Our planetary robotics group teaches and tests driving on a simulated lunar surface, a dry indoor hall with loose sand and stones.
We need a six-wheeled planetary rover prototype that students can drive, repair and fit with instruments.

1. Volume: two a year.
2. It fits a 750 x 500 x 550 mm transport case with its wheels straight, and weighs no more than 10 kg without an instrument.
3. It climbs 20° with an instrument aboard. With any one wheel on a 60 mm rock, all six stay on the ground. At least 40 mm is clear under everything between the wheels.
4. It turns on the spot within an 800 mm circle, without ploughing up the surface.
5. It drives at 0.2 m/s.
6. A camera lens at least 350 mm above the ground looks 75° to each side and 45° down. Pictures and commands go by radio within the hall.
7. It carries a 2 kg instrument at the front. Our instruments are 80 mm wide and 90 mm high, with three M5 threads at 22 mm pitch in the top and bottom faces, 44 mm ahead of the back face.
8. It runs for 1.5 h at a mean 30 W from an 11.1 V lithium pack. It charges without being opened from our 12.6 V, 2 A chargers (5.5 x 2.1 mm barrel plug, pushed in with 20 N).
9. One stop button stops everything that moves the rover or its camera, and survives a 200 N slap. Releasing it must start nothing. Once stopped, the rover stands still on the slope.
10. Abrasive dust must not get into the wheel drives.
11. One student changes the battery with hand tools.
12. Cost: middle range. It is a working prototype, not a show piece.

Our workshop covers machining, sheet and tube work, welding, printing, laminating and woodwork. Outside firms supply castings, mouldings, cutting, surface treatment, circuit boards and catalogue parts.

The designer's answer:

## What the ground does to one wheel

I size everything for 10 kg plus the 2 kg instrument, 118 N in all. The worst wheel carries a third of that, 40 N. I double it to 80 N for a drop off a rock and add 40 N sideways at the ground.

On 20° of sand, with rolling resistance taken as 0.15 of the weight, the drive force is 118 x (sin 20° + 0.15 cos 20°) = 57 N. On 72 mm tyres that is 57 x 0.072 / 6 = 0.68 N m a wheel.

## Six wheels on the ground, and turning without ploughing

| Choice | Taken | Alternative at the brief's limits | Why it loses |
|---|---|---|---|
| Suspension | Three passive bogies: one each side, one across the rear | Six sprung wheels | To keep a 20 N wheel down over 60 mm, springs must be about 0.33 N/mm; the body then sags whenever an instrument goes on |
| | | Rocker-bogie | Needs a differential across the body, and 60 mm rocks don't call for it |
| Steering | Four corner wheels | Skid steering | Corner tyres slide sideways: 4 x 0.8 x 19.7 N x 0.25 m needs 1.1 N m a wheel on the flat, and digs ruts |
| | | Six steered wheels | A turn centred on the middle axle line needs no steering there |
| Wheel support | Own axle and bearings | Wheel on the gearbox shaft | (80 N x 35 mm + 40 N x 72 mm) on a 6 mm shaft is about 270 MPa, before its flat |

Three pivots carry the body like a three-legged stool, so there are no springs and no differential. Wheelbase is 500 mm and track 340 mm. Each side pivot lies midway between its wheels, and the rear pivot on the centreline.

A 60 mm rock under a middle wheel tilts its bogie by asin(60/250) = 14° and the body about 2° the other way. The stop pins allow 25°.

Turning on the spot needs atan(250/170) = 56° at the corners; the steering has 90°. Only the lock that swings a front motor cover forward ends at 10°, by a limit in the controller. A 60 mm rock under the middle wheel also lifts that side's pivot by 27 mm, which rolls body and bogie by asin(27/340) = 4.5°, the cover's end down. A lock of 90° would then dip the cover to about 29 mm, and 30° to 34 mm. At 10° its end keeps 72 + 7 cos 14° - 23 - 115 (sin 10° sin 14° + cos 10° sin 4.5°) = 42 mm, and the wheel bracket's corner 72 - 17 cos 14° - 5 - 27 sin 14° - 37 sin 4.5° = 41 mm. Turning on the spot swings the cover backward; a turn about a point outside the wheels must keep that point at least 170 + 250 / tan 10° = 1588 mm from the centreline.

## Wheel drives closed against sand

The tyres are 144 x 62 mm model truggy tyres on 17 mm hexagon rims. A 37 mm gear motor, 150:1, gives 1 N m rated and 1.7 N m peak. At 30 rpm the rover does 0.226 m/s.

The gearbox shaft is 7 mm off centre. I turn the motor body upward, which leaves 56 mm under its cover; the other way up leaves 42 mm.

An Oldham coupling passes torque only. The axle runs in two sealed 608 bearings, 11 mm apart, in a windowless housing. The side load gives 40 x 72 / 11 = 260 N on each. With the 80 N upward the outer one sees about 350 N, against a static rating near 1.37 kN. The motor sits in a printed cover, and its lead leaves through a grommet.

## Steering servos that also carry the wheels

Each steering axis passes through the tyre's centre, so drive force doesn't twist it. Turning a standing tyre takes about 0.8 x 40 N x 25 mm = 0.8 N m. The bus servo gives 1.5 N m rated and 3.6 N m peak.

The wheel bracket is screwed through the yoke's lower arm into the horn. This saves a separate kingpin, but the horn's own bearing sees 40 N x 160 mm = 6.4 N m. The 2 mm yoke ties in the idler opposite and can only share that load. This joint needs a load test first.

## Beams, pivots and frame

The beams are 35 x 35 x 3 mm angle. The upright leg takes servo and pivot hub; the flat leg takes the middle wheel's block and the cable ties. An open angle is soft in twist. Where the flat leg is cut away for the servo, 9 N m on the 32 x 3 mm strip gives 93 MPa in shear, against about 120 MPa at yield. At the first servo holes 25 mm is left, which gives 119 MPa: no margin. This end must get a thicker leg or a backing plate, then a load test.

Each pivot has two 608 bearings on an 8 mm shoulder screw. The worst case is a rear wheel at full lock, pushed sideways 183 mm below and 170 mm beside its pivot: 40 N x 250 mm / 11 mm = 0.9 kN, plus 0.1 kN from the 80 N, or about three quarters of their static rating. The screw, at 6 N m, clamps with about 5 kN, so the 12 mm boss gapes from about 11 N m, hardly above this load; bending in the screw's neck is still to be worked out.

The frame is 20 x 20 mm slotted profile. A welded frame would be stiffer, but at two a year it needs a fixture, and students couldn't move anything on it.

## Instrument and camera at the front

A printed C grips the instrument on the mast. Swinging motor covers reach 117 mm from the steering axes, and the instrument's sides are 130 mm away, so 13 mm stays free.

With its weight at its row of threads, the instrument hangs 140 mm ahead of the side pivots. It takes 2 x 140 / 375 = 0.7 kg off the rear wheels, which costs rear grip.

Two micro servos pan and tilt the camera on the mast. Its lens is 408 mm up when level.

## Power, stop and cables

The 5 Ah pack holds 55 Wh; 1.5 h at 30 W takes 45 Wh. Six motors at 2.1 A and four stalled servos at 2.7 A draw 23.4 A, so the motor rail has a 25 A fuse and a 30 A relay.

The stop button drops that relay, which holds itself in, so only a separate start button closes it again. Brake relays then short the wheel motors. Holding brakes add six parts and their wiring, and I left them out; the slope shows that this was wrong.

Each bogie has its driver board near the arch where its leads leave the body. The leads are tied to the frame there, then along the beam and round the yoke. Front motor leads have a turn of slack on the beam.

## Making two a year

No piece justifies a mould or die.

| Pieces | Material | Process | What it asks of the shape |
|---|---|---|---|
| Frame members, beams | 6063-T6 | Sawn, drilled; beams notched | Stock sections |
| Base plate, yokes, wheel brackets, middle blocks | 5052-H32 | Laser, folded where needed | One thickness each; bracket holes drilled after folding |
| Bearing housings, sleeves, spacers, wheel hubs | 6061-T6 | Turned | Bearing seat and spigot in one chucking |
| Pivot hubs and plates, switch guard | 6061-T6 | Milled | Few set-ups |
| Wheel axles | Stainless 303 | Turned, milled | Coupling tenon on the head |
| Shells, covers, tray, head parts, front holder | PETG | Filament printed | A flat face to print on |
| Circuit boards | FR4 | Etched, assembled | Plugs for every lead |

Motors, servos, wheels, bearings, couplings, computer, pack and fans are bought.

## Assembly and service

Frame and base plate come first. Then each bogie's pivot plate goes on, and the bogie is built up without its wheels and hung on one shoulder screw. Battery tray, boards, head and harness follow while the body is open, then rear shell, front shell and middle cover. Then the wheels go on, and last the leads are tied along the bogies and to the mast.

For a battery change, four screws free the middle cover and the top fan unplugs. Then two straps and the pack's two plugs come off, and the pack lifts straight out.

## Check against the brief

- **Case:** met. 644 mm long, about 420 mm over the ties at the rear yokes, 465 mm to the antenna's tip, in 750 x 500 x 550 mm.
- **Mass:** 8 kg estimated; to be weighed.
- **20° slope:** motor torque is enough; grip in sand to be tested.
- **60 mm rock:** met, 16° of 25° used.
- **Clearance:** met on the flat, not shown on a rock. With the wheels straight, 50 mm under the wheel brackets on the flat and 42 mm with a wheel on a 60 mm rock; 41 mm with a front wheel at its 10° forward lock while the middle one stands on that rock. Only higher rocks leave less: with the wheels straight, 39 mm where one of about 94 mm under a middle wheel brings its bogie to the stop, and 37 mm where one of about 120 mm under a front wheel does. The tyres' squash is left out and must be measured under load: over 1 mm breaks the 40 mm limit, and the brackets' lower corners must then be cut back and the front lock reduced.
- **Turning circle:** met, about 690 mm of 800, with no wheel sliding sideways.
- **Speed:** met on the flat, 0.226 m/s for 0.2; on the slope to be tested.
- **Camera:** met. 90° each side, 60° down, and still about 385 mm up at full tilt, for 75°, 45° and 350 mm.
- **Radio:** to be tested in the hall.
- **Instrument:** fit to be tested. The mouth is 90.4 mm high, since at 90 mm a slightly tight print would jam. The M5 screws draw each arm in by 0.2 mm, which bends it to about 6 MPa. The 2 kg, doubled, adds only 0.4 MPa; whether the two mast screws still grip once the PETG has crept is to be tested.
- **Running time:** met if the mean draw is 30 W with the brakes held open; to be tested.
- **Charging:** met, through a socket in the rear shell. Held by the roof alone, a 20 mm strip of the 3.5 mm wall sees 20 N x 16.5 mm / 41 mm³ = 8 MPa, against about 40 for PETG.
- **Stop:** it cuts the wheel, steering and camera motors, and release starts nothing: met. The cooling fans run on.
- **200 N slap:** to be tested. A 24 x 3.5 mm net strip over the 36 mm between ribs sees about 37 MPa, close to PETG's strength, so the wall first needs a metal plate behind the button.
- **Standing still on the slope:** missed. With shorted motors it creeps, by estimate at about 0.04 m/s. Before release, each wheel motor needs a spring-applied brake that the motor rail holds open; its current and length must be settled, and a front motor's cover can grow by less than the 13 mm beside the instrument. Until then, chock it. The model doesn't yet have these brakes.
- **Dust:** drives closed; sealing to be tested. The body and steering servos are open to dust.
- **Battery change:** met, with one hex key.
- **Cost:** not costed; parts and workshop hours have yet to be priced.

design.py (build123d, millimetres) builds the pieces and their assembly, and ends with product, the parts list, where each made piece names the folder of its shop programs. Its other words: bodies: what moves as one, the first standing still; joins: how the copies of a body hold; joints: a tree, each at 0 in the pose drawn; holds_by: the pair that keeps a setting, or hand, or load; lifted: off the floor for this move; stops: copies that meet at the end of a range; rolls: how it runs on the floor; cables: drawn only; order: each copy with the way it comes from, and how far; show: about six seconds of the product at work; along: threaded on before the wire is fixed; in_place: wound, tied or threaded where it sits; yearly: how many are made in a year; spec: the ratings, loads, sizes and flows of such a product; drives: what moves each axis; tools: tool points with their payload; tolerances: datums, sizes and fits that matter, by piece. Part 1 of 4:

FILE: design.py
"""Six-wheeled planetary rover prototype: three passive bogies, four steered corners and a camera mast. The front is at -x, the left side at -y."""
import math

from build123d import *


# ---- layout
STEP, HALF_TRACK, AXLE_Z = 250, 170, 72
PIVOT_X, PIVOT_Z, SWING = -125, 183, 25  # the bogies' swing
STEERED, STEER_RANGE, FRONT_LOCK = (8, 18, -20, -18, 0, 0), 90, 10
STEER_LOCKS = [(-STEER_RANGE, FRONT_LOCK), (-FRONT_LOCK, STEER_RANGE)] + 2 * [(-STEER_RANGE, STEER_RANGE)]  # the controller lets a front motor cover swing forward only to the front lock
PAN, PAN_RANGE, TILT_UP, TILT_DOWN = 35, 90, 20, 60
M2, M2_5, M3, M4, M5, M3_SINK = 2.4, 2.9, 3.4, 4.5, 5.5, 6.8  # clearance holes, and the countersink for ISO 10642
PILOT, BIG_PILOT, WAVE_T = 1.85, 2.45, 0.5  # pilots of the 2.2 and 2.9 screws for plastics; a wave washer pressed flat

# ---- frame of 20 x 20 profile, slot 6
BAR, SLOT, SLOT_LIP, SLOT_ROOM, SLOT_DEPTH, CORE, CORE_TAP = 20, 6.2, 1.6, 11, 6.1, 4.2, 14
KEEL_Z, SPINE_Z, BEARER_Z = 152, 172, 192
MAST_X, MAST_Z0, MAST_Z1 = -193, 110, 352
KEEL_X0, KEEL_X1, SPLICE_X = MAST_X + BAR / 2, 52, 35
BEARERS_X, BEARER_L, BEARER_SCREW_Y = (PIVOT_X, -64, 104, 185), 140, 55
CORNER, CORNER_T, CORNER_HOLE = 28, 3, 18

# ---- bogie beams (x along the beam, y outward from its back, origin on the pivot) and pivots
ANGLE, ANGLE_T, BEAM_LOW, BEAM_TAIL, TONGUE, NOTCH = 35, 3, -17, 152, 4, 40
BEAM_EYE, PIVOT_TIE, SERVO_TIE, BEAM_TIE_Y, BUNDLE_H = 16, 26, 63, 23, 5.5
SLACK_LOOP, SHORT_WRAP_L = 44, 7
WRAP_L, WRAP_T, TAIL_WRAP_L, TAIL_WRAPS_X, TAIL_LEAD_Y, TAIL_TIE_PITCH = 14, 0.5, 28, (95, 134), 19.5, 8
TAPE_W, TAPE_H, TAPE_T, TAPE_Z = 9, 20, 0.3, -12
BEARING_BORE, BEARING_D, BEARING_W, BEARING_RING, BEARING_SEAL, SPACER_L = 8, 22, 7, 12.5, 19.2, 4  # bearing 608-2RS
STACK = 2 * BEARING_W + SPACER_L
HUB_SEAT, JOURNAL = 21.99, 8.004  # the ring that turns is pressed: M7 in the pivot hub, k5 on the wheel axle
SPACER_BORE, SPACER_D, SLEEVE_BORE, SLEEVE_D = 13, 21.8, 8.1, 12  # a sleeve parts the inner rings; in a pivot a spacer of the same length parts the outer ones, and keeps the sleeve in line
HUB_D, HUB_H, HUB_LIP, HUB_EYE, HUB_SCREW = 38, 26, 1.5, 18, 15.5
SHOULDER_L, SHOULDER_GAP = 25, 1  # shoulder screw ISO 7379, at 6 N m: the shoulder stays off its socket's floor, and the head clamps inner rings and sleeve on the plate's boss
SHOULDER_Z = ANGLE_T + STACK - SHOULDER_L
PLATE_W, PLATE_TOP, PLATE_LOW, PLATE_T, PLATE_GAP, PLATE_CHEEK, PLATE_BOSS = 36, 10, -35, 13, 4, 3, 12
PLATE_SEAT = SHOULDER_Z - SHOULDER_GAP
PLATE_SINK, PLATE_SINK_D, PLATE_PLAY = 5.5, 9, 0.2
STOP_D, STOP_L, STOP_DEEP, STOP_X, STOP_HOLE = 6, 18, 10, 12, 5.98
STOP_Z = (BEAM_LOW - STOP_D / 2 - STOP_X * math.sin(math.radians(SWING))) / math.cos(math.radians(SWING))

# ---- steering: servo and yoke (origin on the axis at the servo's middle, the case toward +x)
SERVO_Z, SERVO_W, SERVO_H, SERVO_NOSE, SERVO_TAIL = 181, 36, 36, 12, 38
HORN_D, HORN_H, HORN_PCD = 22, 3, 16
SERVO_HOLES = [(x, z) for x in (10, 30) for z in (-8, 8)]
SERVO_SOCKET_X = 20
YOKE_T, YOKE_R, YOKE_W, YOKE_REACH, YOKE_TAB, YOKE_TAB_H = 2, 2, 28, 29, 12, 30
YOKE_GAP, TIES_Z, TIE_Y, TIE_W, LEAD_D = SERVO_H + 2 * HORN_H, (-9, 9), 16.5, 2.5, 4
YOKE_TIE_DEEP, YOKE_TIE_Y = YOKE_T + LEAD_D + 2 * WRAP_T, (TIE_Y + TIE_W / 2, YOKE_W / 2 + YOKE_TAB)
HORN_HOLES = [(HORN_PCD / 2 * math.cos(math.radians(a)), HORN_PCD / 2 * math.sin(math.radians(a))) for a in (45, 135, 225, 315)]
BEAM_OUT = ANGLE_T + SERVO_W / 2
BEAM_Y, REAR_BEAM_X = HALF_TRACK - BEAM_OUT, STEP - BEAM_OUT
CROSS_HALF, SPINE_X0, SPINE_X1 = BEAM_Y - PLATE_GAP - PLATE_T, PIVOT_X + BAR / 2, REAR_BEAM_X - PLATE_GAP - PLATE_T

# ---- wheel station (origin at the tyre's centre, y up, z outward along the axle)
TYRE_R, TYRE_W, LUG_H, LUG_L, LUG_GAP, LUGS, LUG_PITCH = 72, 62, 3.5, 6.6, 2, 48, 7.4
RIM_R, RIM_BED, RIM_IN, RIM_W, SPOKES = 50, 43, 41, 58, 5
BRACKET_T, BRACKET_R, BRACKET_W, BRACKET_FACE, BRACKET_LOW, BRACKET_NOSE, BRACKET_CORNER = 5, 7.5, 50, -36, -22, 14, 5
BRACKET_TOP = SERVO_Z - YOKE_GAP / 2 - YOKE_T - AXLE_Z
BRACKET_BACK = BRACKET_FACE - BRACKET_T
BLOCK_HOLES = [(x, z) for x in (-20, 20) for z in (-10, 7)]
BRACKET_TIES = [BLOCK_HOLES[-1], (BLOCK_HOLES[-1][0], -23)]  # a rear motor's lead is tied along the bracket's edge, by a spare block hole and by one of its own
BRACKET_TIE_HOLES = [(s * BRACKET_TIES[1][0], BRACKET_TIES[1][1]) for s in (-1, 1)]
BRACKET_LEAD_X, BRACKET_LEAD_Y, BRACKET_TAPE_Z = BRACKET_W / 2 + WRAP_T + LEAD_D / 2, BRACKET_TOP - BRACKET_T / 2, -18
BRACKET_TIE_X = (BRACKET_TIES[0][0] + 1, BRACKET_LEAD_X + LEAD_D / 2 + WRAP_T)
BLOCK_W, BLOCK_T = 28, PIVOT_Z + BEAM_LOW - AXLE_Z - BRACKET_TOP
GEARBOX_D, GEARBOX_L, CAN_D, CAN_L, ENCODER_L, MOTOR_OFF = 37, 26.5, 34.5, 31, 13, 7  # 37 mm gear motor, its body above the axle
MOTOR_BOSS, MOTOR_BOSS_H, MOTOR_SHAFT, MOTOR_SHAFT_L, MOTOR_FLAT, MOTOR_PCD = 12, 6, 6, 21, 2.5, 31
MOTOR_HOLES = [(MOTOR_PCD / 2 * math.cos(math.radians(a)), MOTOR_PCD / 2 * math.sin(math.radians(a)) + MOTOR_OFF) for a in (90, 210, 330)]
MOTOR_PLUG = (0, MOTOR_OFF + 17.5, BRACKET_BACK - 65)
COVER_D, COVER_L, COVER_WALL, COVER_HOLES = 46, 74, 2, [(-19, 22), (19, 22)]
GROMMET_HOLE, GROMMET_D, GROMMET_PANEL, GROMMET_LIP = 6, 9, 1.5, 1.5  # rubber grommet 6 x 4
CHANNEL_W, CHANNEL_Y, HOOD_Y, HOOD_L = 5, MOTOR_OFF + 21, 44, 34  # the lead runs along the motor under a hollow rib, and leaves through a hood at the bracket
HOUSING_D, HOUSING_FLANGE, HOUSING_FLANGE_T, HOUSING_END, HOUSING_PCD = 28, 44, 7.5, 6.5, 36
SPIGOT_D, SPIGOT_L, SPIGOT_PLAY, HOUSING_BORE = 18, 3, 0.1, 16
HOUSING_HOLES = [(HOUSING_PCD / 2 * math.cos(math.radians(a)), HOUSING_PCD / 2 * math.sin(math.radians(a))) for a in (30, 150, 270)]
SEAT_Z, CLIP_GROOVE, CLIP_SLOT = -15, 23, 1.1  # groove for circlip DIN 472 22 x 1
COUPLING_D, COUPLING_HUB_L, DISC_L, DISC_BORE, DISC_GAP, TENON_W, TENON_H = 15, 7, 8, 8.2, 0.4, 4, 4  # Oldham coupling 15: the motor gives torque and takes no side load
GRUB_L, TENON_PLAY, TENON_LEAD_IN, HUB_WASHER_T = 4, 0.03, 0.4, 1.6  # the hub is pushed home on a washer that lies on the motor's boss
GRUB_Z = BRACKET_BACK + MOTOR_BOSS_H + HUB_WASHER_T + COUPLING_HUB_L / 2
DISC_Z = GRUB_Z + COUPLING_HUB_L / 2 + DISC_GAP
AXLE_FACE = DISC_Z + DISC_L + DISC_GAP
AXLE_HEAD, AXLE_START, AXLE_END, AXLE_COLLAR, AXLE_RELIEF, AXLE_RELIEF_L = 14, AXLE_FACE - TENON_H, 28, 12, 8, 3.5
HEX_AF, HEX_Z0, HEX_Z1, NOSE_D, THREAD_D, THREAD_END, RELIEF_D, RELIEF_L = 17, 8, 18, 12, 12, 29, 10.5, 2  # 17 mm model wheel hexagon, M12 x 1
PIN_D, PIN_Z, NUT_Z, HUB_BORE, HUB_PLAY, NOSE_Z = 3, 13, 22, 8, 0.03, SEAT_Z + STACK + 0.3
LEAD_IN, FINE_LEAD_IN = 0.5, 0.3

# ---- body
DECK_Z, DECK_T, DECK_R, TOP_Z, WALL, SEAM = 202, 2, 2, 303, 2.5, 0.5
FLOOR_Z = DECK_Z + DECK_T
FRONT_X, WAIST_X0, WAIST_X1, REAR_X = -172, -42, 70, 208
FRONT_Y, WAIST_Y, LEDGE_Y, REAR_Y = 110, 48, 58, 117
FRONT_DOOR_TOP, REAR_DOOR_TOP, DOOR_R = 293, 275, 20  # the doorways to the waist; the rear one's lintel backs the stop button's wall
LEDGE_SCREWS = [(x, y) for x in (-16, 44) for y in (-53, 53)]
TABS_X, TAB_W, TAB_TOP, TAB_HOLE_Z, TAB_RELIEF = (100, 180), 14, 219, 211, 2
TAB_PLAY, TAB_LEAD_IN = 0.3, 1.2  # a side, between the tabs and the rear shell
POSTS = [(x, s * y) for x, y in ((FRONT_X + 6, FRONT_Y - 6), (WAIST_X0 - 6, 62)) for s in (-1, 1)]
ARCH_X, ARCH_W, ARCH_TOP = -127, 32, 237
SIDE_FAN, SIDE_FAN_T, SIDE_FAN_PITCH, SIDE_FAN_X, SIDE_FAN_Z, GUARD_T = 60, 15, 50, -76, 245, 3
TOP_FAN, TOP_FAN_T, TOP_FAN_PITCH, TOP_FAN_X, FAN_FLANGE = 80, 25, 71.5, 14, 4
SWITCH_Y, SWITCH_Z, SWITCH_HOLE, HOOP_R, HOOP_BAR, HOOP_T, HOOP_PITCH, HOOP_BASE, HOOP_Z = -70, 250, 12.2, 20, 6, 5, 26, 3, 10
SWITCH_TERMINALS, TERMINAL_D, TERMINAL_L, BOOT_BORE, BOOT_L = [(-9.5, 0, -20), (9.5, 0, -20)], 8, 8, 7.5, 18
SWITCH_WALL, TETHER_WALL, BAND_H = 5, 6, 35  # the walls are thicker behind the switch and the tether bracket
STOP_BUTTON_X, STOP_BUTTON_Z, START_BUTTON_X, START_BUTTON_Z, BUTTON_HOLE = TABS_X[0], 270, 170, 250, 16.2
STOP_WALL, STOP_RIB_PITCH, STOP_RIB_T, STOP_RIB_H, STOP_RIB_FOOT = 3.5, 40, 3.6, 17, 10  # thick side walls and two ribs take a slap on the stop button to the roof and the tabs
ANTENNA_X, ANTENNA_Z, ANTENNA_THREAD = 165, 280, 6.35
REAR_ARCH_TOP = 246
ARCH_TIE_Y, ARCH_BUNDLE_W, REAR_BUNDLE_W = 106, 12, 15  # each bogie's leads are tied to the frame where they leave it
ARCH_TIE_HOLES = [(ARCH_X + s * (ARCH_BUNDLE_W + 1) / 2, y) for s in (-1, 1) for y in (-ARCH_TIE_Y, ARCH_TIE_Y)]
JACK_X, JACK_Z, JACK_THREAD = 140, 284, 8  # the charge socket, in the rear shell's thick wall between a rib and the roof
ROOF_NOTCH_Y, ROOF_HOLES_Y, ROOF_SEAM, GROOVE_W, GROOVE_H = 8, 97, 6, 0.8, 0.4
HEAD_ARCH_Y = -6
TETHER_Z, TETHER_H, TETHER_Y0, TETHER_Y1, TETHER_SCREWS_Y = 281, 14, -50, 28, (-30, 10)
HOLDER_L, HOLDER_W, HOLDER_H, HOLDER_T, HOLDER_GRIP, HOLDER_SCREWS_Z = 72, 80, 126.4, 18, 11, (38, 88)  # 0.4 mm of play over the instrument

# ---- electrics
FULL_VOLTS, BRIDGE_AMPS, SERVO_AMPS = 12.6, 2.1, 2.7  # the charged pack; a wheel motor's limit; a steering servo stalled
BATTERY_L, BATTERY_W, BATTERY_H, BATTERY_X = 96, 47, 37, 21  # it is charged in place, and lifts straight out between the cable troughs
XT60_W, XT60_H, XT60_IN, XT60_OUT, XT60_Y, XT60_Z, XT60_PITCH = 15.5, 8, 7, 14, -3, 29, 7.2
CHARGE_W, CHARGE_H, CHARGE_IN, CHARGE_OUT, CHARGE_Y, CHARGE_PITCH = 7, 6, 6, 8, -17, 3  # the charge port, in the pack's other end
TROUGH_Y, TROUGH_W, TROUGH_H, TROUGH_WALL, TROUGH_MOUTH = 35.5, 18, 44, 1.8, 7
TRAY_L, TRAY_FLOOR, TRAY_H, TRAY_PLAY, STRAPS_X, STRAP_W, STRAP_T = BATTERY_L + 5.6, 4, 16, 0.6, (-22, 22), 16, 1.2
TRAY_HOLES = [(x, y) for x in (-42, 42) for y in (-TROUGH_Y, TROUGH_Y)]
FUSE_W, FUSE_T, FUSE_H, BLADE_W, BLADE_T, BLADE_L, FUSE_SEAT = 10.9, 3.8, 8.8, 2.8, 0.82, 7.5, 4.5  # mini blade fuse, ISO 8820-3 type F
INLINE_L, NECK_D, NECK_L, MAIN_LEAD_D = 32, 8, 7, 5  # its in-line holder; the pack's leads are 4 mm2
POST_D, POST_H, POST_BRIDGE = 14, TRAY_FLOOR + XT60_Z - NECK_D / 2, 4  # lead posts: each holds a tie at the height of the pack's sockets
LEAD_POSTS = {"main fuse": (-80, -62, 245), "charge fuse": (90, 17, 90), "switch lead": (-80, 52, 0), "rear leads": (198.5, 0, 0)}  # x, y and the lead's heading
FAN_SOCKET_W, FAN_SOCKET_L, FAN_SOCKET_TOP, FAN_SOCKETS = 6, 12, 28, [(-TRAY_L / 2 - 2.5, y) for y in (12.5, 20.5)]
STANDOFF_L, BOARD_T, BOARD_CORNER, BOARD_HOLE = 10, 1.6, 2, 3.2
BOARD_Z = DECK_Z + STANDOFF_L
DRIVER_L, DRIVER_W, MAIN_L, MAIN_W, BOARD_INSET = 76, 54, 110, 62, 4
DRIVER_SOCKETS = {"motor a": (-20.5, -17.8), "servo a": (-5.6, -17.8), "servo b": (5.6, -17.8), "motor b": (20.5, -17.8), "supply": (-23.5, 22), "control": (0, 22)}
POWER_SOCKETS = {"battery": (-48, 0), "left": (46, 16), "right": (46, 3), "rear": (46, -10), "stop": (12, -26), "side fan": (26, -26), "top fan": (37, -26),
                 "computer": (-39, -25.5), "controller": (-14, -26)}
CONTROL_SOCKETS = {"left": (-22.5, -23), "rear": (12, -23), "right": (-16, 23), "computer": (16.5, 23), "supply": (42.5, -16), "pan": (45, -2), "tilt": (45, 7), "laser": (45, 17)}
MAIN_FUSE, FUSE_PEG = (-32, 14), 2.4  # the fuse holder's place, and the hole for its peg
COMPUTER_X, COMPUTER_HOLES = -126, [(x, y) for x in (-39, 19) for y in (-24.5, 24.5)]  # 45 mm stay free for plugs before its USB and network sockets, which face the waist
HEADER, HEADER_L, HEADER_W, HEADER_BASE, HEADER_PITCH, HEADER_PIN, HEADER_PIN_L, HEADER_PLUG_H = (-10, 24.5), 51, 5, 2.5, 2.54, 0.64, 6, 14
HEADER_KEY = 26  # this pin is clipped and its way in the plug is blocked, so the plug fits in one place only
HEADER_PINS = [(((n - 1) // 2 - 9.5) * HEADER_PITCH, (0.5 - n % 2) * HEADER_PITCH) for n in range(1, 41) if n != HEADER_KEY]
CAMERA_SOCKET, ANTENNA_SOCKET, SOCKET_H = (3, -16.5), (-30, 16), 5.5
IMU_X, IMU_Y, IMU_HOLES = -70, 88, [(-10, 7), (10, 7)]

# ---- head (origin on the pan axis at the mast cap's top; the cradle's on the tilt axis)
PAN_X, CAP_T, CAP_W, CAP_FRONT, CAP_BACK_T, CAP_DROP, CAP_SCREWS_Z = -200, 8, 26, -14, 5, 66, (-20, -45)
CAP_BACK = MAST_X + BAR / 2 - PAN_X
FOOT_D, FOOT_H, CAP_SINK, CAP_SEAM = 22, 8, 2.4, 3
MICRO_L, MICRO_W, MICRO_UP, MICRO_DOWN, MICRO_NOSE, MICRO_EAR_T, MICRO_HORN = 22.8, 12.2, 6.8, 15.9, 6.1, 2.5, 15.3  # micro servo
MICRO_EARS_X, MICRO_HORN_HOLE, TILT_PIN, PIN_SEAT, PIN_EYE = (-19.2, 8.6), 8, 3, 3.1, 3.2
PAN_SEAT = FOOT_H + MICRO_HORN
TILT_X, TILT_Z, CHEEK_Y, CHEEK_T, CRADLE_PLAY, EAR_WALL, EAR_BOSS, EAR_DEEP = -22, 40, 18, 3, 0.8, 4, 6, 6
TILT_SEAT = CHEEK_Y - MICRO_HORN
CAMERA_X, CAMERA_HOLES = -15, [(y, z) for y in (-10.5, 10.5) for z in (7.5, 20)]
RIBBON_W, RIBBON_T, RIBBON_R, FFC_W, FFC_L, FFC_H, FFC_PLAY, CAMERA_LOW = 16, 0.3, 11.5, 21, 5.5, 2.8, 0.8, -2  # 15-way ribbon, and its socket behind the camera
RIBBON_X = CAMERA_X + FFC_H / 2
TILT_LEAD_Z, LEAD_NOTCH = 4, 6  # where the tilt servo's lead leaves its case, and the notch that lets it through the cradle
CORE_PITCH, MAST_TIE_Z = 1.5, 280
LASER_D, LASER_L, LASER_X, LASER_Y, LASER_Z = 9, 21, -17, 19.5, 19

UP = (Align.CENTER, Align.CENTER, Align.MIN)
DOWN = (Align.CENTER, Align.CENTER, Align.MAX)
X, Y, Z = Vector(1, 0, 0), Vector(0, 1, 0), Vector(0, 0, 1)


def facing(point, way):
    """A place at the point, its z along the way."""
    return Location(Plane(origin=point, z_dir=way))


def span(xs, ys, zs):
    """The box between two values of x, y and z, to add or subtract."""
    return Solid.make_box(abs(xs[1] - xs[0]), abs(ys[1] - ys[0]), abs(zs[1] - zs[0]), Plane((min(xs), min(ys), min(zs))))


def square(pitch):
    return [(x, y) for x in (-pitch / 2, pitch / 2) for y in (-pitch / 2, pitch / 2)]


def board_holes(length, width):
    return [(x * (length / 2 - BOARD_INSET), y * (width / 2 - BOARD_INSET)) for x in (-1, 1) for y in (-1, 1)]


def turned(outline):
    """A body of revolution about z from its (radius, z) corners."""
    with BuildPart() as body:
        with BuildSketch(Plane.XZ):
            with BuildLine():
                Polyline(*outline, close=True)
            make_face()
        revolve(axis=Axis.Z)
    return body.part


# ================================================================ frame
def profile_outline():
    """Corners of the slotted section, counter-clockwise; the bar's own corners are rounded."""
    h, r, floor = BAR / 2, 1.5, BAR / 2 - SLOT_DEPTH
    half = [(h, SLOT / 2), (h - SLOT_LIP, SLOT / 2), (h - SLOT_LIP, SLOT_ROOM / 2), (floor + 2.7, SLOT_ROOM / 2), (floor, SLOT_ROOM / 2 - 2.7)]
    side = [(x, -y) for x, y in half] + half[::-1] + [(h - r + r * math.cos(math.radians(a)), h - r + r * math.sin(math.radians(a))) for a in (0, 30, 60, 90)]
    return [(c * x - s * y, s * x + c * y) for c, s in ((1, 0), (0, 1), (-1, 0), (0, -1)) for x, y in side]


def profile(start, end, bolts=(), tapped=()):
    """A length of profile along x, with upright bolt holes and M5 threads in the ends named."""
    with BuildPart() as bar:
        with BuildSketch(Plane.YZ.offset(start)):
            Polygon(*profile_outline(), align=None)
            Circle(CORE / 2, mode=Mode.SUBTRACT)
        extrude(amount=end - start)
        for x in bolts:
            with Locations((x, 0, 0)):
                Cylinder(M5 / 2, BAR, mode=Mode.SUBTRACT)
        for x in tapped:
            with Locations((x, 0, 0)):
                Cylinder(2.5, 2 * CORE_TAP, rotation=(0, 90, 0), mode=Mode.SUBTRACT)
    return bar.part


KEEL_BOLTS, SPINE_BOLTS = (*BEARERS_X[:2], SPLICE_X), (*BEARERS_X[1:], SPLICE_X)


def make_keel():
    return profile(KEEL_X0, KEEL_X1, KEEL_BOLTS)


def make_spine():
    return profile(SPINE_X0, SPINE_X1, SPINE_BOLTS, [SPINE_X1])


def make_cross_beam():
    return profile(-CROSS_HALF, CROSS_HALF, [0], [-CROSS_HALF, CROSS_HALF])


def make_bearer():
    return profile(-BEARER_L / 2, BEARER_L / 2, [0])


def make_mast():
    return profile(MAST_Z0, MAST_Z1)


def make_corner_bracket():
    with BuildPart() as bracket:
        with BuildSketch():
            Polygon((0, 0), (CORNER, 0), (CORNER, CORNER_T), (CORNER_T, CORNER), (0, CORNER), align=None)
        extrude(amount=BAR / 2 - 0.5, both=True)
        add(span((CORNER_T, CORNER), (CORNER_T, CORNER), (-7.5, 7.5)), mode=Mode.SUBTRACT)
        with Locations(facing((CORNER_HOLE, CORNER_T, 0), Y), facing((CORNER_T, CORNER_HOLE, 0), X)):
            Hole(M4 / 2, CORNER_T)
    return bracket.part


def make_slot_nut():
    """Hammer nut for slot 6; z = 0 bears under the lips."""
    with BuildPart() as nut:
        with BuildSketch(Plane.YZ):
            Polygon((-5, 0), (-5, -2.1), (-4, -3.1), (4, -3.1), (5, -2.1), (5, 0), align=None)
        extrude(amount=2.9, both=True)
        Box(5.8, 5.8, 1.3, align=UP)
        Hole(2)
    return nut.part


# ================================================================ bogies
def beam_ties(servos):
    """Where the harness is tied to a beam: on each side of the pivot, and ahead of each servo."""
    return [-PIVOT_TIE, PIVOT_TIE, *[x - math.copysign(SERVO_TIE, x) for x in servos]]


def beam_features(servos, tail=None):
    """Ends, ends of the flat leg, servo holes (x, z), block and tie holes (x, y) of a beam with steering axes at servos and a middle wheel toward tail."""
    ends = sorted([x - math.copysign(TONGUE, x) for x in servos] + ([tail * BEAM_TAIL] if tail else []))
    notches = [x - math.copysign(NOTCH, x) for x in servos]
    servo_holes = [(x - math.copysign(along, x), SERVO_Z + z - PIVOT_Z) for x in servos for along, z in SERVO_HOLES]
    block_holes = [(-tail * PIVOT_X + x, BEAM_OUT + z) for x, z in BLOCK_HOLES] if tail else []
    tie_holes = [(x, BEAM_TIE_Y) for x in beam_ties(servos)] + [(tail * TAIL_WRAPS_X[0], TAIL_LEAD_Y + s * TAIL_TIE_PITCH / 2) for s in (-1, 1) if tail]
    return ends, notches, servo_holes, block_holes, tie_holes


LEFT_BEAM, RIGHT_BEAM, REAR_BEAM = ([STEP + PIVOT_X], -1), ([-STEP - PIVOT_X], 1), ([-HALF_TRACK, HALF_TRACK], None)


def beam(servos, tail):
    ends, notches, servo_holes, block_holes, tie_holes = beam_features(servos, tail)
    with BuildPart() as angle:
        add(span(ends, (0, ANGLE_T), (BEAM_LOW, BEAM_LOW + ANGLE)))
        add(span(ends, (0, ANGLE), (BEAM_LOW, BEAM_LOW + ANGLE_T)))
        for x, axis in zip(notches, servos):  # the flat leg makes way for the servo
            add(span((x, axis), (0, ANGLE), (BEAM_LOW, BEAM_LOW + ANGLE_T)), mode=Mode.SUBTRACT)
        with BuildSketch(Plane.XZ):
            Circle(BEAM_EYE / 2)
            with Locations((-HUB_SCREW, 0), (HUB_SCREW, 0), *servo_holes):
                Circle(M3 / 2)
        extrude(amount=-ANGLE_T, mode=Mode.SUBTRACT)
        for x, y in block_holes:
            with Locations((x, y, BEAM_LOW + ANGLE_T)):
                Hole(M4 / 2, ANGLE_T)
        with Locations(*[(x, y, BEAM_LOW + ANGLE_T) for x, y in tie_holes]):
            Hole(M3 / 2, ANGLE_T)
    return angle.part


def make_left_beam():
    return beam(*LEFT_BEAM)


def make_right_beam():
    return beam(*RIGHT_BEAM)


def make_rear_beam():
    return beam(*REAR_BEAM)


def make_pivot_hub():
    """z = 0 lies on the beam; the seat takes two bearings 608."""
    with BuildPart() as hub:
        with BuildSketch():
            Circle(HUB_D / 2)
            Rectangle(HUB_D + 2, HUB_H, mode=Mode.INTERSECT)
        extrude(amount=STACK + HUB_LIP)
        Cylinder(HUB_SEAT / 2, STACK, align=UP, mode=Mode.SUBTRACT)
        Hole(HUB_EYE / 2)
        Cone(HUB_SEAT / 2 + LEAD_IN, HUB_SEAT / 2, LEAD_IN, align=UP, mode=Mode.SUBTRACT)
        with Locations((-HUB_SCREW, 0), (HUB_SCREW, 0)):
            Hole(M3 / 2)
    return hub.part


def make_pivot_plate():
    """z = 0 is the beam's back; the channel behind clocks the plate on the end of a profile."""
    face, back, bolt_y = -PLATE_GAP, -PLATE_GAP - PLATE_T, SPINE_Z - PIVOT_Z
    with BuildPart() as plate:
        with BuildSketch(Plane.XY.offset(face)):
            with Locations((0, (PLATE_TOP + PLATE_LOW) / 2)):
                RectangleRounded(PLATE_W, PLATE_TOP - PLATE_LOW, 3)
        extrude(amount=-PLATE_T - PLATE_CHEEK)
        add(span((-(BAR + PLATE_PLAY) / 2, (BAR + PLATE_PLAY) / 2), (PLATE_LOW, PLATE_TOP), (back - PLATE_CHEEK, back)), mode=Mode.SUBTRACT)
        with Locations((0, 0, face)):
            Cylinder(PLATE_BOSS / 2, PLATE_GAP + ANGLE_T, align=UP)  # bears on the inner ring only
        with Locations((0, 0, ANGLE_T)):
            CounterBoreHole(3, BEARING_BORE / 2, ANGLE_T - PLATE_SEAT)
            Cone(BEARING_BORE / 2, BEARING_BORE / 2 + FINE_LEAD_IN, FINE_LEAD_IN, align=DOWN, mode=Mode.SUBTRACT)
        with Locations((0, bolt_y, face)):
            CounterBoreHole(M5 / 2, PLATE_SINK_D / 2, PLATE_SINK)
        with Locations((-STOP_X, STOP_Z, face), (STOP_X, STOP_Z, face)):
            Hole(STOP_HOLE / 2, STOP_DEEP + 1)
    return plate.part


def make_bearing_spacer():
    return make_ring(SPACER_BORE, SPACER_D, 0, SPACER_L)


def make_bearing_sleeve():
    bore, c = SLEEVE_BORE / 2, FINE_LEAD_IN
    return turned([(bore + c, 0), (SLEEVE_D / 2, 0), (SLEEVE_D / 2, SPACER_L), (bore + c, SPACER_L), (bore, SPACER_L - c), (bore, c)])


def make_middle_block():
    with BuildPart() as block:
        with BuildSketch():
            with Locations((0, (BLOCK_HOLES[0][1] + BLOCK_HOLES[1][1]) / 2)):
                RectangleRounded(BRACKET_W, BLOCK_W, 4)
            with Locations(*BLOCK_HOLES):
                Circle(M4 / 2, mode=Mode.SUBTRACT)
        extrude(amount=BLOCK_T)
    return block.part


# ================================================================ steering
def make_steering_servo_case():
    with BuildPart() as case:
        with BuildSketch() as plan:
            with Locations(((SERVO_TAIL - SERVO_NOSE) / 2, 0)):
                Rectangle(SERVO_TAIL + SERVO_NOSE, SERVO_W)
            chamfer(plan.vertices().group_by(Axis.X)[0], 4)
            fillet(plan.vertices().group_by(Axis.X)[-1], 2)
        extrude(amount=SERVO_H / 2, both=True)
        chamfer(case.edges().group_by(Axis.Z)[0] + case.edges().group_by(Axis.Z)[-1], 1)
        with BuildSketch(Plane.XY.offset(12), Plane.XY.offset(-12.5)):  # seams of lid and floor
            with Locations(((SERVO_TAIL - SERVO_NOSE) / 2, 0)):
                Rectangle(SERVO_TAIL + SERVO_NOSE + 2, SERVO_W + 2)
                Rectangle(SERVO_TAIL + SERVO_NOSE - 1, SERVO_W - 1, mode=Mode.SUBTRACT)
        extrude(amount=0.5, mode=Mode.SUBTRACT)
        Hole(4.1)
        for s in (-1, 1):
            with Locations(facing((0, 0, s * SERVO_H / 2), s * Z)):
                Hole(HORN_D / 2 + 0.3, 3.3)
            with Locations(*[(x, s * 13.5, SERVO_H / 2) for x in (8, 33)]):  # case screws
                Hole(2.2, 1.2)
            with Locations(*[facing((x, s * SERVO_W / 2, z), s * Y) for x, z in SERVO_HOLES]):
                Hole(1.5, 6.5)
            with Locations((SERVO_SOCKET_X, s * SERVO_W / 2, 0)):  # bus socket
                Box(6.2, 12, 10.2, mode=Mode.SUBTRACT)
    return case.part


def make_steering_servo_output():
    """Horn, shaft and idler."""
    with BuildPart() as output:
        Cylinder(4, YOKE_GAP)
        for s in (-1, 1):
            with Locations(facing((0, 0, s * YOKE_GAP / 2), s * Z)):
                Cylinder(HORN_D / 2, 2 * HORN_H, align=DOWN)
                Hole(2.5, 1.5)
            with Locations(*[facing((x, y, s * YOKE_GAP / 2), s * Z) for x, y in HORN_HOLES]):
                Hole(1.25, 2 * HORN_H)
    return output.part


def make_servo_plug():
    with BuildPart() as plug:
        with Locations((SERVO_SOCKET_X, SERVO_W / 2 - 1.5, 0)):
            Box(6.23, 9, 10.23)  # held by friction
    return plug.part


def yoke_arm(root):
    """An arm from x = root to its round end on the horn."""
    with BuildSketch() as arm:
        Circle(YOKE_W / 2)
        Rectangle(-root, YOKE_W, align=(Align.MAX, Align.CENTER))
        Circle(4, mode=Mode.SUBTRACT)
        with Locations(*HORN_HOLES):
            Circle(M2_5 / 2, mode=Mode.SUBTRACT)
        with Locations((-17, 0)):
            SlotOverall(14, 4, rotation=90, mode=Mode.SUBTRACT)
    return arm.sketch


def yoke_web():
    """The web between the bends (x up the web), with its hole pattern and the lug that the motor lead is tied to."""
    with BuildSketch() as web:
        Rectangle(YOKE_GAP - 2 * YOKE_R, YOKE_W)
        with Locations((0, YOKE_W / 2)):
            RectangleRounded(YOKE_TAB_H, 2 * YOKE_TAB, 3)
        Circle(4, mode=Mode.SUBTRACT)
        with PolarLocations(HORN_PCD / 2, 4, 45):
            Circle(1.1, mode=Mode.SUBTRACT)
        with Locations((-11.5, 0), (11.5, 0)):
            SlotOverall(10, 3, rotation=90, mode=Mode.SUBTRACT)
        with Locations(*[(z, TIE_Y) for z in TIES_Z]):
            SlotOverall(2 * TIE_W + 1, TIE_W, mode=Mode.SUBTRACT)
    return web.sketch


def make_steering_yoke():
    root, half = YOKE_R - YOKE_REACH, YOKE_GAP / 2
    arm, web = yoke_arm(root), yoke_web()
    with BuildPart() as yoke:
        with BuildSketch(Plane.XZ):  # the two bends
            for s, side in ((1, Align.MIN), (-1, Align.MAX)):
                with Locations((root, s * (half - YOKE_R))):
                    Circle(YOKE_R + YOKE_T)
                    Circle(YOKE_R, mode=Mode.SUBTRACT)
            Rectangle(2 * YOKE_REACH + 10, YOKE_GAP - 2 * YOKE_R, mode=Mode.SUBTRACT)
            Rectangle(-2 * root, 2 * YOKE_GAP, mode=Mode.SUBTRACT)
        extrude(amount=YOKE_W / 2, both=True)
        with BuildSketch(Plane.XY.offset(half), Plane.XY.offset(-half - YOKE_T)):
            add(arm)
        extrude(amount=YOKE_T)
        with BuildSketch(Plane((-YOKE_REACH, 0, 0), Z, -X)):
            add(web)
        extrude(amount=YOKE_T)
    return yoke.part


def cable_tie(length, width):
    """Drawn tight round a rectangle about the origin, its head toward -x."""
    with BuildPart() as tie:
        with BuildSketch():
            RectangleRounded(length + 2, width + 2, 1.5)
            Rectangle(length, width, mode=Mode.SUBTRACT)
        extrude(amount=TIE_W / 2, both=True)
        with Locations((-length / 2 - 2, width / 2 - 2, 0)):
            Box(3.5, 4.5, 4.5)
    return tie.part


def make_yoke_tie():
    """Through a slot of the yoke, round its lug and the motor lead."""
    return cable_tie(YOKE_TIE_DEEP, YOKE_TIE_Y[1] - YOKE_TIE_Y[0])


def make_beam_tie():
    """Through a hole of the beam, round the edge of its flat leg and the harness."""
    return cable_tie(ANGLE_T + BUNDLE_H, ANGLE - BEAM_TIE_Y - 0.5)


def make_tail_tie():
    """Through two holes of the beam, round the middle motor's lead."""
    return cable_tie(ANGLE_T + LEAD_D + 2 * WRAP_T, TAIL_TIE_PITCH - 1.5)


def make_bracket_tie():
    """Through a hole of a rear wheel's bracket, round its edge and the motor lead."""
    return cable_tie(BRACKET_TIE_X[1] - BRACKET_TIE_X[0], BRACKET_T)


def make_arch_tie():
    """Through two holes of the base plate, round a side bogie's leads."""
    return cable_tie(DECK_T + LEAD_D + 2 * WRAP_T, ARCH_BUNDLE_W)


def make_rear_arch_tie():
    return cable_tie(POST_BRIDGE + LEAD_D + 2 * WRAP_T, REAR_BUNDLE_W)


def make_fuse_tie():
    return cable_tie(POST_BRIDGE + NECK_D, NECK_D)


def make_switch_lead_tie():
    return cable_tie(POST_BRIDGE + MAIN_LEAD_D, NECK_D)


def make_mast_tie():
    """Round the mast and the head's cores, which lie three deep on its left side."""
    return cable_tie(BAR + 3 * CORE_PITCH, BAR)


def wrap(high, wide, length):
    """Cloth tape wound round leads where a tie grips them."""
    with BuildPart() as tape:
        with BuildSketch():
            RectangleRounded(high, wide, 2)
            RectangleRounded(high - 2 * WRAP_T, wide - 2 * WRAP_T, 2 - WRAP_T, mode=Mode.SUBTRACT)
        extrude(amount=length / 2, both=True)
    return tape.part


def make_harness_wrap():
    return wrap(BUNDLE_H, ANGLE - BEAM_TIE_Y - 0.5, WRAP_L)


def make_tail_wrap():
    return wrap(LEAD_D + 2 * WRAP_T, TAIL_TIE_PITCH - 1.5, TAIL_WRAP_L)


def make_short_wrap():
    return make_ring(LEAD_D, LEAD_D + 2 * WRAP_T, -SHORT_WRAP_L / 2, SHORT_WRAP_L / 2)


def make_arch_wrap():
    return wrap(LEAD_D + 2 * WRAP_T, ARCH_BUNDLE_W, WRAP_L)


def make_rear_arch_wrap():
    return wrap(LEAD_D + 2 * WRAP_T, REAR_BUNDLE_W, WRAP_L)


def folded_tape(thickness):
    """Folded round an edge that a lead passes; x = 0 is that edge."""
    with BuildPart() as tape:
        add(span((-TAPE_W, TAPE_T), (-thickness / 2 - TAPE_T, thickness / 2 + TAPE_T), (0, TAPE_H)))
        add(span((-TAPE_W, 0), (-thickness / 2, thickness / 2), (0, TAPE_H)), mode=Mode.SUBTRACT)
    return tape.part


def make_edge_tape():
    """On the end of a beam's upright leg, where the middle motor's lead turns in."""
    return folded_tape(ANGLE_T)


def make_bracket_tape():
    """On a rear wheel's bracket, between its two ties."""
    return folded_tape(BRACKET_T)


# ================================================================ wheel station
def make_wheel_bracket():
    knee_y, knee_z = BRACKET_TOP - BRACKET_T - BRACKET_R, BRACKET_FACE + BRACKET_R
    with BuildPart() as bracket:
        with BuildSketch(Plane.YZ) as side:
            Polygon((BRACKET_LOW, BRACKET_BACK), (BRACKET_TOP, BRACKET_BACK), (BRACKET_TOP, BRACKET_NOSE), (BRACKET_TOP - BRACKET_T, BRACKET_NOSE),
                    (BRACKET_TOP - BRACKET_T, BRACKET_FACE), (BRACKET_LOW, BRACKET_FACE), align=None)
            for radius in (BRACKET_R, BRACKET_R + BRACKET_T):
                fillet(side.vertices().sort_by_distance((knee_y + radius, knee_z - radius, 0))[0], radius)
        extrude(amount=BRACKET_W / 2, both=True)
        fillet(bracket.edges().filter_by(Axis.Z).group_by(Axis.Y)[0] + bracket.edges().filter_by(Axis.Y).group_by(Axis.Z)[-1], BRACKET_CORNER)
        with Locations((0, 0, BRACKET_FACE)):
            Hole(SPIGOT_D / 2, BRACKET_T)
            with Locations(*MOTOR_HOLES):
                CounterSinkHole(M3 / 2, M3_SINK / 2, BRACKET_T, 90)
            with Locations(*HOUSING_HOLES):
                Hole(2, BRACKET_T)
            with Locations(*COVER_HOLES):
                Hole(M3 / 2, BRACKET_T)
        with Locations(*[facing((x, BRACKET_TOP, z), Y) for x, z in HORN_HOLES]):
            Hole(M2_5 / 2, BRACKET_T)
        with Locations(*[facing((x, BRACKET_TOP, z), Y) for x, z in BLOCK_HOLES]):
            Hole(2, BRACKET_T)
        with Locations(*[facing((x, BRACKET_TOP, z), Y) for x, z in BRACKET_TIE_HOLES]):
            Hole(M3 / 2, BRACKET_T)
    return bracket.part


def make_gear_motor_body():
    with BuildPart() as motor:
        with Locations((0, MOTOR_OFF, 0)):
            Cylinder(GEARBOX_D / 2, GEARBOX_L, align=DOWN)
            Cylinder(CAN_D / 2, GEARBOX_L + CAN_L, align=DOWN)
            Cylinder(5, GEARBOX_L + CAN_L + 3, align=DOWN)
            with Locations((0, 0, -GEARBOX_L - CAN_L - 2)):
                Cylinder(CAN_D / 2 - 1, 1.6, align=DOWN)  # encoder board
                Cylinder(7, ENCODER_L - 4, align=DOWN)  # encoder magnet
                with Locations((0, 12.5, 0)):
                    Box(15, 6, 8, align=DOWN)  # socket for six wires
        with Locations(*MOTOR_HOLES):
            Hole(1.5, 4)
        Cylinder(MOTOR_BOSS / 2 - 0.025, MOTOR_BOSS_H, align=UP)
        Cylinder(MOTOR_SHAFT / 2 + 0.03, 2 * MOTOR_BOSS_H, mode=Mode.SUBTRACT)
    return motor.part


def make_gear_motor_shaft():
    with BuildPart() as shaft:
        with Locations((0, 0, MOTOR_SHAFT_L)):
            Cylinder(MOTOR_SHAFT / 2 - 0.015, MOTOR_SHAFT_L + MOTOR_BOSS_H - 0.1, align=DOWN)
        chamfer(shaft.edges().group_by(Axis.Z)[-1], LEAD_IN)
        add(span((-3, 3), (-3, -MOTOR_FLAT), (MOTOR_SHAFT_L - 12, MOTOR_SHAFT_L)), mode=Mode.SUBTRACT)
    return shaft.part


def make_motor_cover():
    """z = 0 lies on the bracket's back."""
    with BuildPart() as cover:
        with Locations(*COVER_HOLES):
            Cylinder(3.5, 14, align=DOWN)
        for x, y in COVER_HOLES:  # each boss runs out into the wall
            with BuildSketch(Plane.XY.offset(-14)), Locations((x, y)):
                Circle(3.5)
            with BuildSketch(Plane.XY.offset(-26)), Locations((0.88 * x, 0.88 * (y - MOTOR_OFF) + MOTOR_OFF)):
                Circle(1)
            loft()
        with Locations((0, MOTOR_OFF, 0)):
            Cylinder(COVER_D / 2, COVER_L, align=DOWN)
            with PolarLocations(COVER_D / 2 - 0.4, 6):  # ribs
                Cylinder(1.5, COVER_L - 12, align=DOWN)
                with Locations((0, 0, 12 - COVER_L)):
                    Cone(0.2, 1.5, 4, align=DOWN)
        add(lead_way(COVER_WALL, GROMMET_PANEL))
        with Locations((0, MOTOR_OFF, 0)):
            Hole(COVER_D / 2 - COVER_WALL - 0.6, COVER_L - COVER_WALL)
        add(lead_way(0, 0), mode=Mode.SUBTRACT)
        with Locations(*COVER_HOLES):
            Hole(BIG_PILOT / 2, 12)
        with BuildSketch(Plane.XZ.offset(-HOOD_Y)):  # the grommet slides into this notch, and the bracket shuts it in
            SlotCenterToCenter(GROMMET_D, GROMMET_HOLE, rotation=90)
        extrude(amount=-GROMMET_PANEL, mode=Mode.SUBTRACT)
    return cover.part


def lead_way(wall, roof):
    """The room for the motor's lead in its cover: a channel along the top and a hood at the rim; with walls, their outside."""
    top, mouth, end = CHANNEL_Y + CHANNEL_W / 2 + wall, GROMMET_D + 1 + wall, COVER_L - 4 + wall
    with BuildPart() as room:
        with BuildSketch(Plane.YZ):
            Polygon((MOTOR_OFF, 0), (MOTOR_OFF, -end), (top - 5, -end), (top, 7 - end), (top, 0), align=None)
        extrude(amount=CHANNEL_W / 2 + wall, both=True)
        with BuildSketch(Plane.YZ):
            Polygon((MOTOR_OFF, 0), (MOTOR_OFF, -HOOD_L - wall), (CHANNEL_Y, -HOOD_L - wall), (HOOD_Y + roof, -mouth), (HOOD_Y + roof, 0), align=None)
        extrude(amount=(GROMMET_D + 1) / 2 + wall, both=True)
    return room.part


def make_grommet():
    """z = 0 is the panel's inner face."""
    bore, neck, lip, top = LEAD_D / 2, GROMMET_HOLE / 2, GROMMET_D / 2, GROMMET_PANEL + GROMMET_LIP
    return turned([(bore, -GROMMET_LIP), (lip, -GROMMET_LIP), (lip, 0), (neck, 0), (neck, GROMMET_PANEL), (lip, GROMMET_PANEL), (lip, top), (bore, top)])


def make_coupling_hub():
    """Its tenon lies along x, square to the set screw."""
    with BuildPart() as hub:
        with Locations((0, 0, GRUB_Z)):
            Cylinder(COUPLING_D / 2, COUPLING_HUB_L)
        chamfer(hub.edges().group_by(Axis.Z)[0], LEAD_IN)
        with BuildSketch(Plane.XY.offset(DISC_Z - DISC_GAP)):
            Circle(COUPLING_D / 2)
            Rectangle(2 * COUPLING_D, TENON_W - TENON_PLAY, mode=Mode.INTERSECT)
        extrude(amount=TENON_H)
        with Locations((0, 0, GRUB_Z)):
            Hole(MOTOR_SHAFT / 2)
        with Locations(facing((0, -COUPLING_D / 2, GRUB_Z), -Y)):
            Hole(2, COUPLING_D / 2)
    return hub.part


def make_coupling_disc():
    """It floats between the hub's tenon and the axle's; the motor shaft's end stands free in its bore."""
    with BuildPart() as disc:
        with Locations((0, 0, DISC_Z)):
            Cylinder(COUPLING_D / 2, DISC_L, align=UP)
        chamfer(disc.edges().group_by(Axis.Z)[-1], LEAD_IN)
        with Locations((0, 0, DISC_Z)):
            Hole(DISC_BORE / 2)
            Box(2 * COUPLING_D, TENON_W, TENON_H, align=UP, mode=Mode.SUBTRACT)
        with Locations((0, 0, DISC_Z + DISC_L)):
            Box(TENON_W, 2 * COUPLING_D, TENON_H, align=DOWN, mode=Mode.SUBTRACT)
    return disc.part


def housing_outside():
    c, flange = LEAD_IN, BRACKET_FACE + HOUSING_FLANGE_T
    spigot, tip = (SPIGOT_D - SPIGOT_PLAY) / 2, BRACKET_FACE - SPIGOT_L
    return [(HOUSING_D / 2 - c, HOUSING_END), (HOUSING_D / 2, HOUSING_END - c), (HOUSING_D / 2, flange), (HOUSING_FLANGE / 2 - c, flange), (HOUSING_FLANGE / 2, flange - c),
            (HOUSING_FLANGE / 2, BRACKET_FACE + c), (HOUSING_FLANGE / 2 - c, BRACKET_FACE), (spigot, BRACKET_FACE), (spigot, tip + 0.3), (spigot - 0.3, tip)]


def housing_inside():
    c, seat = LEAD_IN, BEARING_D / 2
    return [(seat + c, HOUSING_END), (seat, HOUSING_END - c), (seat, SEAT_Z), (HOUSING_BORE / 2, SEAT_Z), (HOUSING_BORE / 2, BRACKET_FACE - SPIGOT_L)]


def make_bearing_housing():
    blank = turned(housing_outside() + housing_inside()[::-1])
    with BuildPart() as housing:
        add(blank)
        with Locations((0, 0, SEAT_Z + STACK)):
            Cylinder(CLIP_GROOVE / 2, CLIP_SLOT, align=UP, mode=Mode.SUBTRACT)
        with Locations(*HOUSING_HOLES):
            Hole(M4 / 2)
    return housing.part


def axle_outside():
    c, tip, journal = LEAD_IN, (HUB_BORE - HUB_PLAY) / 2, JOURNAL / 2
    return [(tip - c, AXLE_END), (tip, AXLE_END - c), (tip, NOSE_Z), (journal, SEAT_Z + STACK), (journal, SEAT_Z), (AXLE_COLLAR / 2, SEAT_Z), (AXLE_COLLAR / 2, SEAT_Z - 1), (AXLE_HEAD / 2, SEAT_Z - 2),
            (AXLE_HEAD / 2, AXLE_START + c), (AXLE_HEAD / 2 - c, AXLE_START)]


def make_wheel_axle():
    """Its head is the coupling's second hub: a tenon along y with a lead-in on each flank, relieved for the motor shaft's end."""
    r, floor, flank, c = AXLE_RELIEF / 2, AXLE_START + AXLE_RELIEF_L, (TENON_W - TENON_PLAY) / 2, TENON_LEAD_IN
    blank = turned([(0, AXLE_END), *axle_outside(), (r, AXLE_START), (r, floor), (0, floor)])
    with BuildPart() as axle:
        add(blank)
        with BuildSketch(Plane.XZ):
            Polygon((flank - c, AXLE_START), (AXLE_HEAD, AXLE_START), (AXLE_HEAD, AXLE_FACE), (flank, AXLE_FACE), (flank, AXLE_START + c), align=None)
            mirror(about=Plane.YZ)
        extrude(amount=AXLE_HEAD, both=True, mode=Mode.SUBTRACT)
        with Locations(facing((0, 0, PIN_Z), Y)):
            Hole(PIN_D / 2)
    return axle.part

def wheel_hub_outside():
    corner = HEX_AF / 2 + 1.5
    return [(THREAD_D / 2 - 0.7, THREAD_END), (THREAD_D / 2, THREAD_END - 0.7), (THREAD_D / 2, HEX_Z1 + RELIEF_L), (RELIEF_D / 2, HEX_Z1 + RELIEF_L), (RELIEF_D / 2, HEX_Z1),
            (HEX_AF / 2, HEX_Z1), (corner, HEX_Z1 - 1.5), (corner, HEX_Z0), (NOSE_D / 2, HEX_Z0), (NOSE_D / 2, NOSE_Z)]


def make_wheel_hub():
    c, bore = LEAD_IN, HUB_BORE / 2
    blank = turned([*wheel_hub_outside(), (bore + c, NOSE_Z), (bore, NOSE_Z + c), (bore, THREAD_END)])
    with BuildPart() as hub:
        with BuildSketch():
            RegularPolygon(HEX_AF / 2, 6, major_radius=False)
        extrude(amount=THREAD_END)
        add(blank, mode=Mode.INTERSECT)
        with Locations(facing((0, 0, PIN_Z), Y)):
            Hole(PIN_D / 2)
    return hub.part


def tyre_section(inset):
    """The casing's section (radius, z), or that of a layer so far inside it."""
    crown, half, bead = TYRE_R - LUG_H - inset, TYRE_W / 2 - 1 - inset, RIM_W / 2 - 2 - inset
    with BuildSketch() as section:
        with BuildLine():
            Polyline((RIM_R + 0.5, -bead), (RIM_BED, -bead), (RIM_BED, bead), (RIM_R + 0.5, bead))
            for s in (-1, 1):
                ThreePointArc((RIM_R + 0.5, s * bead), (RIM_R + 4.5, s * half), (crown - 8, s * (half - 0.5)))
                Polyline((crown - 8, s * (half - 0.5)), (crown - 2, s * (half - 7.8)), (crown, s * LUG_PITCH), (crown, 0))
        make_face()
    return section.sketch


TYRE_WALL = 2.5


def make_tyre():
    casing, foam, root = tyre_section(0), tyre_section(TYRE_WALL), tyre_section(1)
    half, skirt = TYRE_W / 2, TYRE_R - 10.5
    with BuildPart() as row:  # one row of eight square lugs, domed across the tread
        with BuildSketch(Plane.XZ):
            with BuildLine():
                ThreePointArc((TYRE_R - 2.2, 8 - half), (TYRE_R, 0), (TYRE_R - 2.2, half - 8))
                for s in (-1, 1):
                    RadiusArc((TYRE_R - 2.2, s * (half - 8)), (skirt, s * half), -s * 10)
                Line((skirt, -half), (skirt, half))
            make_face()
            add(root, mode=Mode.SUBTRACT)
            with Locations((TYRE_R, 0)), GridLocations(0, LUG_PITCH, 1, 7):
                Rectangle(20, LUG_GAP, mode=Mode.SUBTRACT)
        extrude(amount=LUG_L / 2, both=True)
    with BuildPart() as tyre:
        with BuildSketch(Plane.XZ):
            add(casing)
            add(foam, mode=Mode.SUBTRACT)
        revolve(axis=Axis.Z)
        with PolarLocations(0, LUGS, 180 / LUGS):
            add(row.part, clean=False)
    return tyre.part


def make_tyre_foam():
    section = tyre_section(TYRE_WALL)
    with BuildPart() as foam:
        with BuildSketch(Plane.XZ):
            add(section)
        revolve(axis=Axis.Z)
    return foam.part


def make_rim():
    h = RIM_W / 2
    half = [(RIM_BED, h - 2), (RIM_R, h - 2), (RIM_R, h - 0.6), (RIM_R - 0.6, h), (RIM_IN + 1.5, h), (RIM_IN, h - 3)]
    barrel = turned(half + [(r, -z) for r, z in half[::-1]])
    dish = turned([(10, 15), (RIM_IN + 1, 18), (RIM_IN + 1, h - 3.5), (26, h - 3), (10, h - 5)])
    with BuildPart() as rim:
        with BuildSketch():
            with PolarLocations(0, SPOKES, 90):
                Polygon((8, -9.5), (RIM_IN + 2, -4.5), (RIM_IN + 2, 4.5), (8, 9.5), align=None)
        extrude(amount=h)
        add(dish, mode=Mode.INTERSECT)
        with BuildSketch(Plane.XY.offset(h - 4.5)):  # a shallow flute along each spoke
            with PolarLocations(0, SPOKES, 90):
                Polygon((25, -3.8), (RIM_IN - 2, -2), (RIM_IN - 2, 2), (25, 3.8), align=None)
        extrude(amount=4, mode=Mode.SUBTRACT)
        add(barrel)
        with Locations((0, 0, HEX_Z0 + 1)):
            Cylinder(14, h - 2 - HEX_Z0 - 1, align=UP)
        with Locations((0, 0, h)):
            CounterBoreHole(THREAD_D / 2 + 0.1, 11, h - NUT_Z)
            with PolarLocations(19.5, SPOKES, 90):
                Hole(2.5, 8)
        with BuildSketch():
            RegularPolygon(HEX_AF / 2 + 0.05, 6, major_radius=False)
        extrude(amount=HEX_Z1, mode=Mode.SUBTRACT)
    return rim.part


def make_circlip():
    with BuildPart() as ring:
        with BuildSketch():
            Circle(CLIP_GROOVE / 2)
            with Locations((0, -0.5)):
                Circle(9.5, mode=Mode.SUBTRACT)
            with Locations((-4.4, -8.4), (4.4, -8.4)):
                Circle(2)
                Circle(1, mode=Mode.SUBTRACT)
            Rectangle(5, CLIP_GROOVE, align=(Align.CENTER, Align.MAX), mode=Mode.SUBTRACT)
        extrude(amount=1)
    return ring.part


# ================================================================ body
LEFT_DRIVER, RIGHT_DRIVER, REAR_DRIVER = Location((ARCH_X, -56, BOARD_Z)), Location((ARCH_X, 56, BOARD_Z), 180), Location((138, 0, BOARD_Z), 90)
DRIVERS = [LEFT_DRIVER, RIGHT_DRIVER, REAR_DRIVER]
POWER, CONTROL, COMPUTER = Location((143, 74, BOARD_Z)), Location((147, -74, BOARD_Z)), Location((COMPUTER_X, 0, BOARD_Z))


def spot(place, *point):
    return (place * Pos(*point)).position


BOARD_POSTS = [tuple(spot(place, x, y, 0))[:2] for places, size in ((DRIVERS, (DRIVER_L, DRIVER_W)), ([POWER, CONTROL], (MAIN_L, MAIN_W))) for place in places for x, y in board_holes(*size)]
COMPUTER_POSTS = [(COMPUTER_X + x, y) for x, y in COMPUTER_HOLES] + [(IMU_X + x, IMU_Y + y) for x, y in IMU_HOLES]
TRAY_SCREWS = [(BATTERY_X + x, y) for x, y in TRAY_HOLES]
DECK_SCREWS = [(x, s * BEARER_SCREW_Y) for x in BEARERS_X for s in (-1, 1)]
CLINCH_HOLE, CLINCHES = 4.2, BOARD_POSTS + COMPUTER_POSTS + TRAY_SCREWS + LEDGE_SCREWS  # for self-clinching M2.5 and M3
TAB_FACE = REAR_Y - STOP_WALL - TAB_PLAY
TAB_ROOT = TAB_FACE - DECK_T - DECK_R


def deck_plan():
    """The flat of the base plate, up to the roots of its four tabs."""
    with BuildSketch() as plan:
        for x0, x1, y in ((FRONT_X, WAIST_X0, FRONT_Y), (WAIST_X0, WAIST_X1, LEDGE_Y), (WAIST_X1, REAR_X, REAR_Y)):
            with Locations(((x0 + x1) / 2, 0)):
                Rectangle(x1 - x0, 2 * y)
        fillet(plan.vertices(), 2)
        with Locations(*[(x, s * REAR_Y) for x in TABS_X for s in (-1, 1)]):
            Rectangle(TAB_W, 2 * (REAR_Y - TAB_ROOT), mode=Mode.SUBTRACT)
            with GridLocations(TAB_W + TAB_RELIEF, 0, 2, 1):
                SlotOverall(2 * (REAR_Y - TAB_ROOT + 2 * TAB_RELIEF), TAB_RELIEF, rotation=90, mode=Mode.SUBTRACT)
        for holes, d in (([(x, 0) for x in BEARERS_X], M5), (DECK_SCREWS, M4), (POSTS + ARCH_TIE_HOLES + [post[:2] for post in LEAD_POSTS.values()], M3)):
            with Locations(*holes):
                Circle(d / 2, mode=Mode.SUBTRACT)
    return plan.sketch


def make_base_plate():
    plan = deck_plan()
    with BuildPart() as plate:
        with BuildSketch(Plane.XY.offset(DECK_Z)):
            add(plan)
            with Locations(*CLINCHES):
                Circle(CLINCH_HOLE / 2, mode=Mode.SUBTRACT)
        extrude(amount=DECK_T)
        with BuildSketch(*[Plane((x, 0, 0), s * Y, s * X) for x in TABS_X for s in (-1, 1)]):
            with BuildLine():
                outer, inner = (CenterArc((TAB_ROOT, FLOOR_Z + DECK_R), r, -90, 90) for r in (DECK_R + DECK_T, DECK_R))
                Line(outer @ 0, inner @ 0)
                Polyline(outer @ 1, (TAB_FACE, TAB_TOP), (TAB_FACE - DECK_T, TAB_TOP), inner @ 1)
            make_face()
        extrude(amount=TAB_W / 2, both=True)
        with Locations(*[facing((x, 0, TAB_HOLE_Z), Y) for x in TABS_X]):
            Hole(CLINCH_HOLE / 2)
    return plate.part


def shell(x0, x1, half, side, open_x, door_top):
    """A box open underneath, with a doorway to the waist in its wall at open_x."""
    with BuildPart() as box:
        with BuildSketch(Plane.XY.offset(FLOOR_Z)), Locations(((x0 + x1) / 2, 0)):
            RectangleRounded(x1 - x0, 2 * half, 2)
        extrude(amount=TOP_Z - FLOOR_Z)
        chamfer(box.edges().group_by(Axis.Z)[-1], 1)
        add(span((x0 + WALL, x1 - WALL), (side - half, half - side), (FLOOR_Z, TOP_Z - WALL)), mode=Mode.SUBTRACT)
        with BuildSketch(Plane.YZ.offset(open_x)), Locations((0, FLOOR_Z)):
            RectangleRounded(2 * (WAIST_Y - WALL), 2 * (door_top - FLOOR_Z), DOOR_R)
        extrude(amount=WALL, both=True, mode=Mode.SUBTRACT)
    return box.part
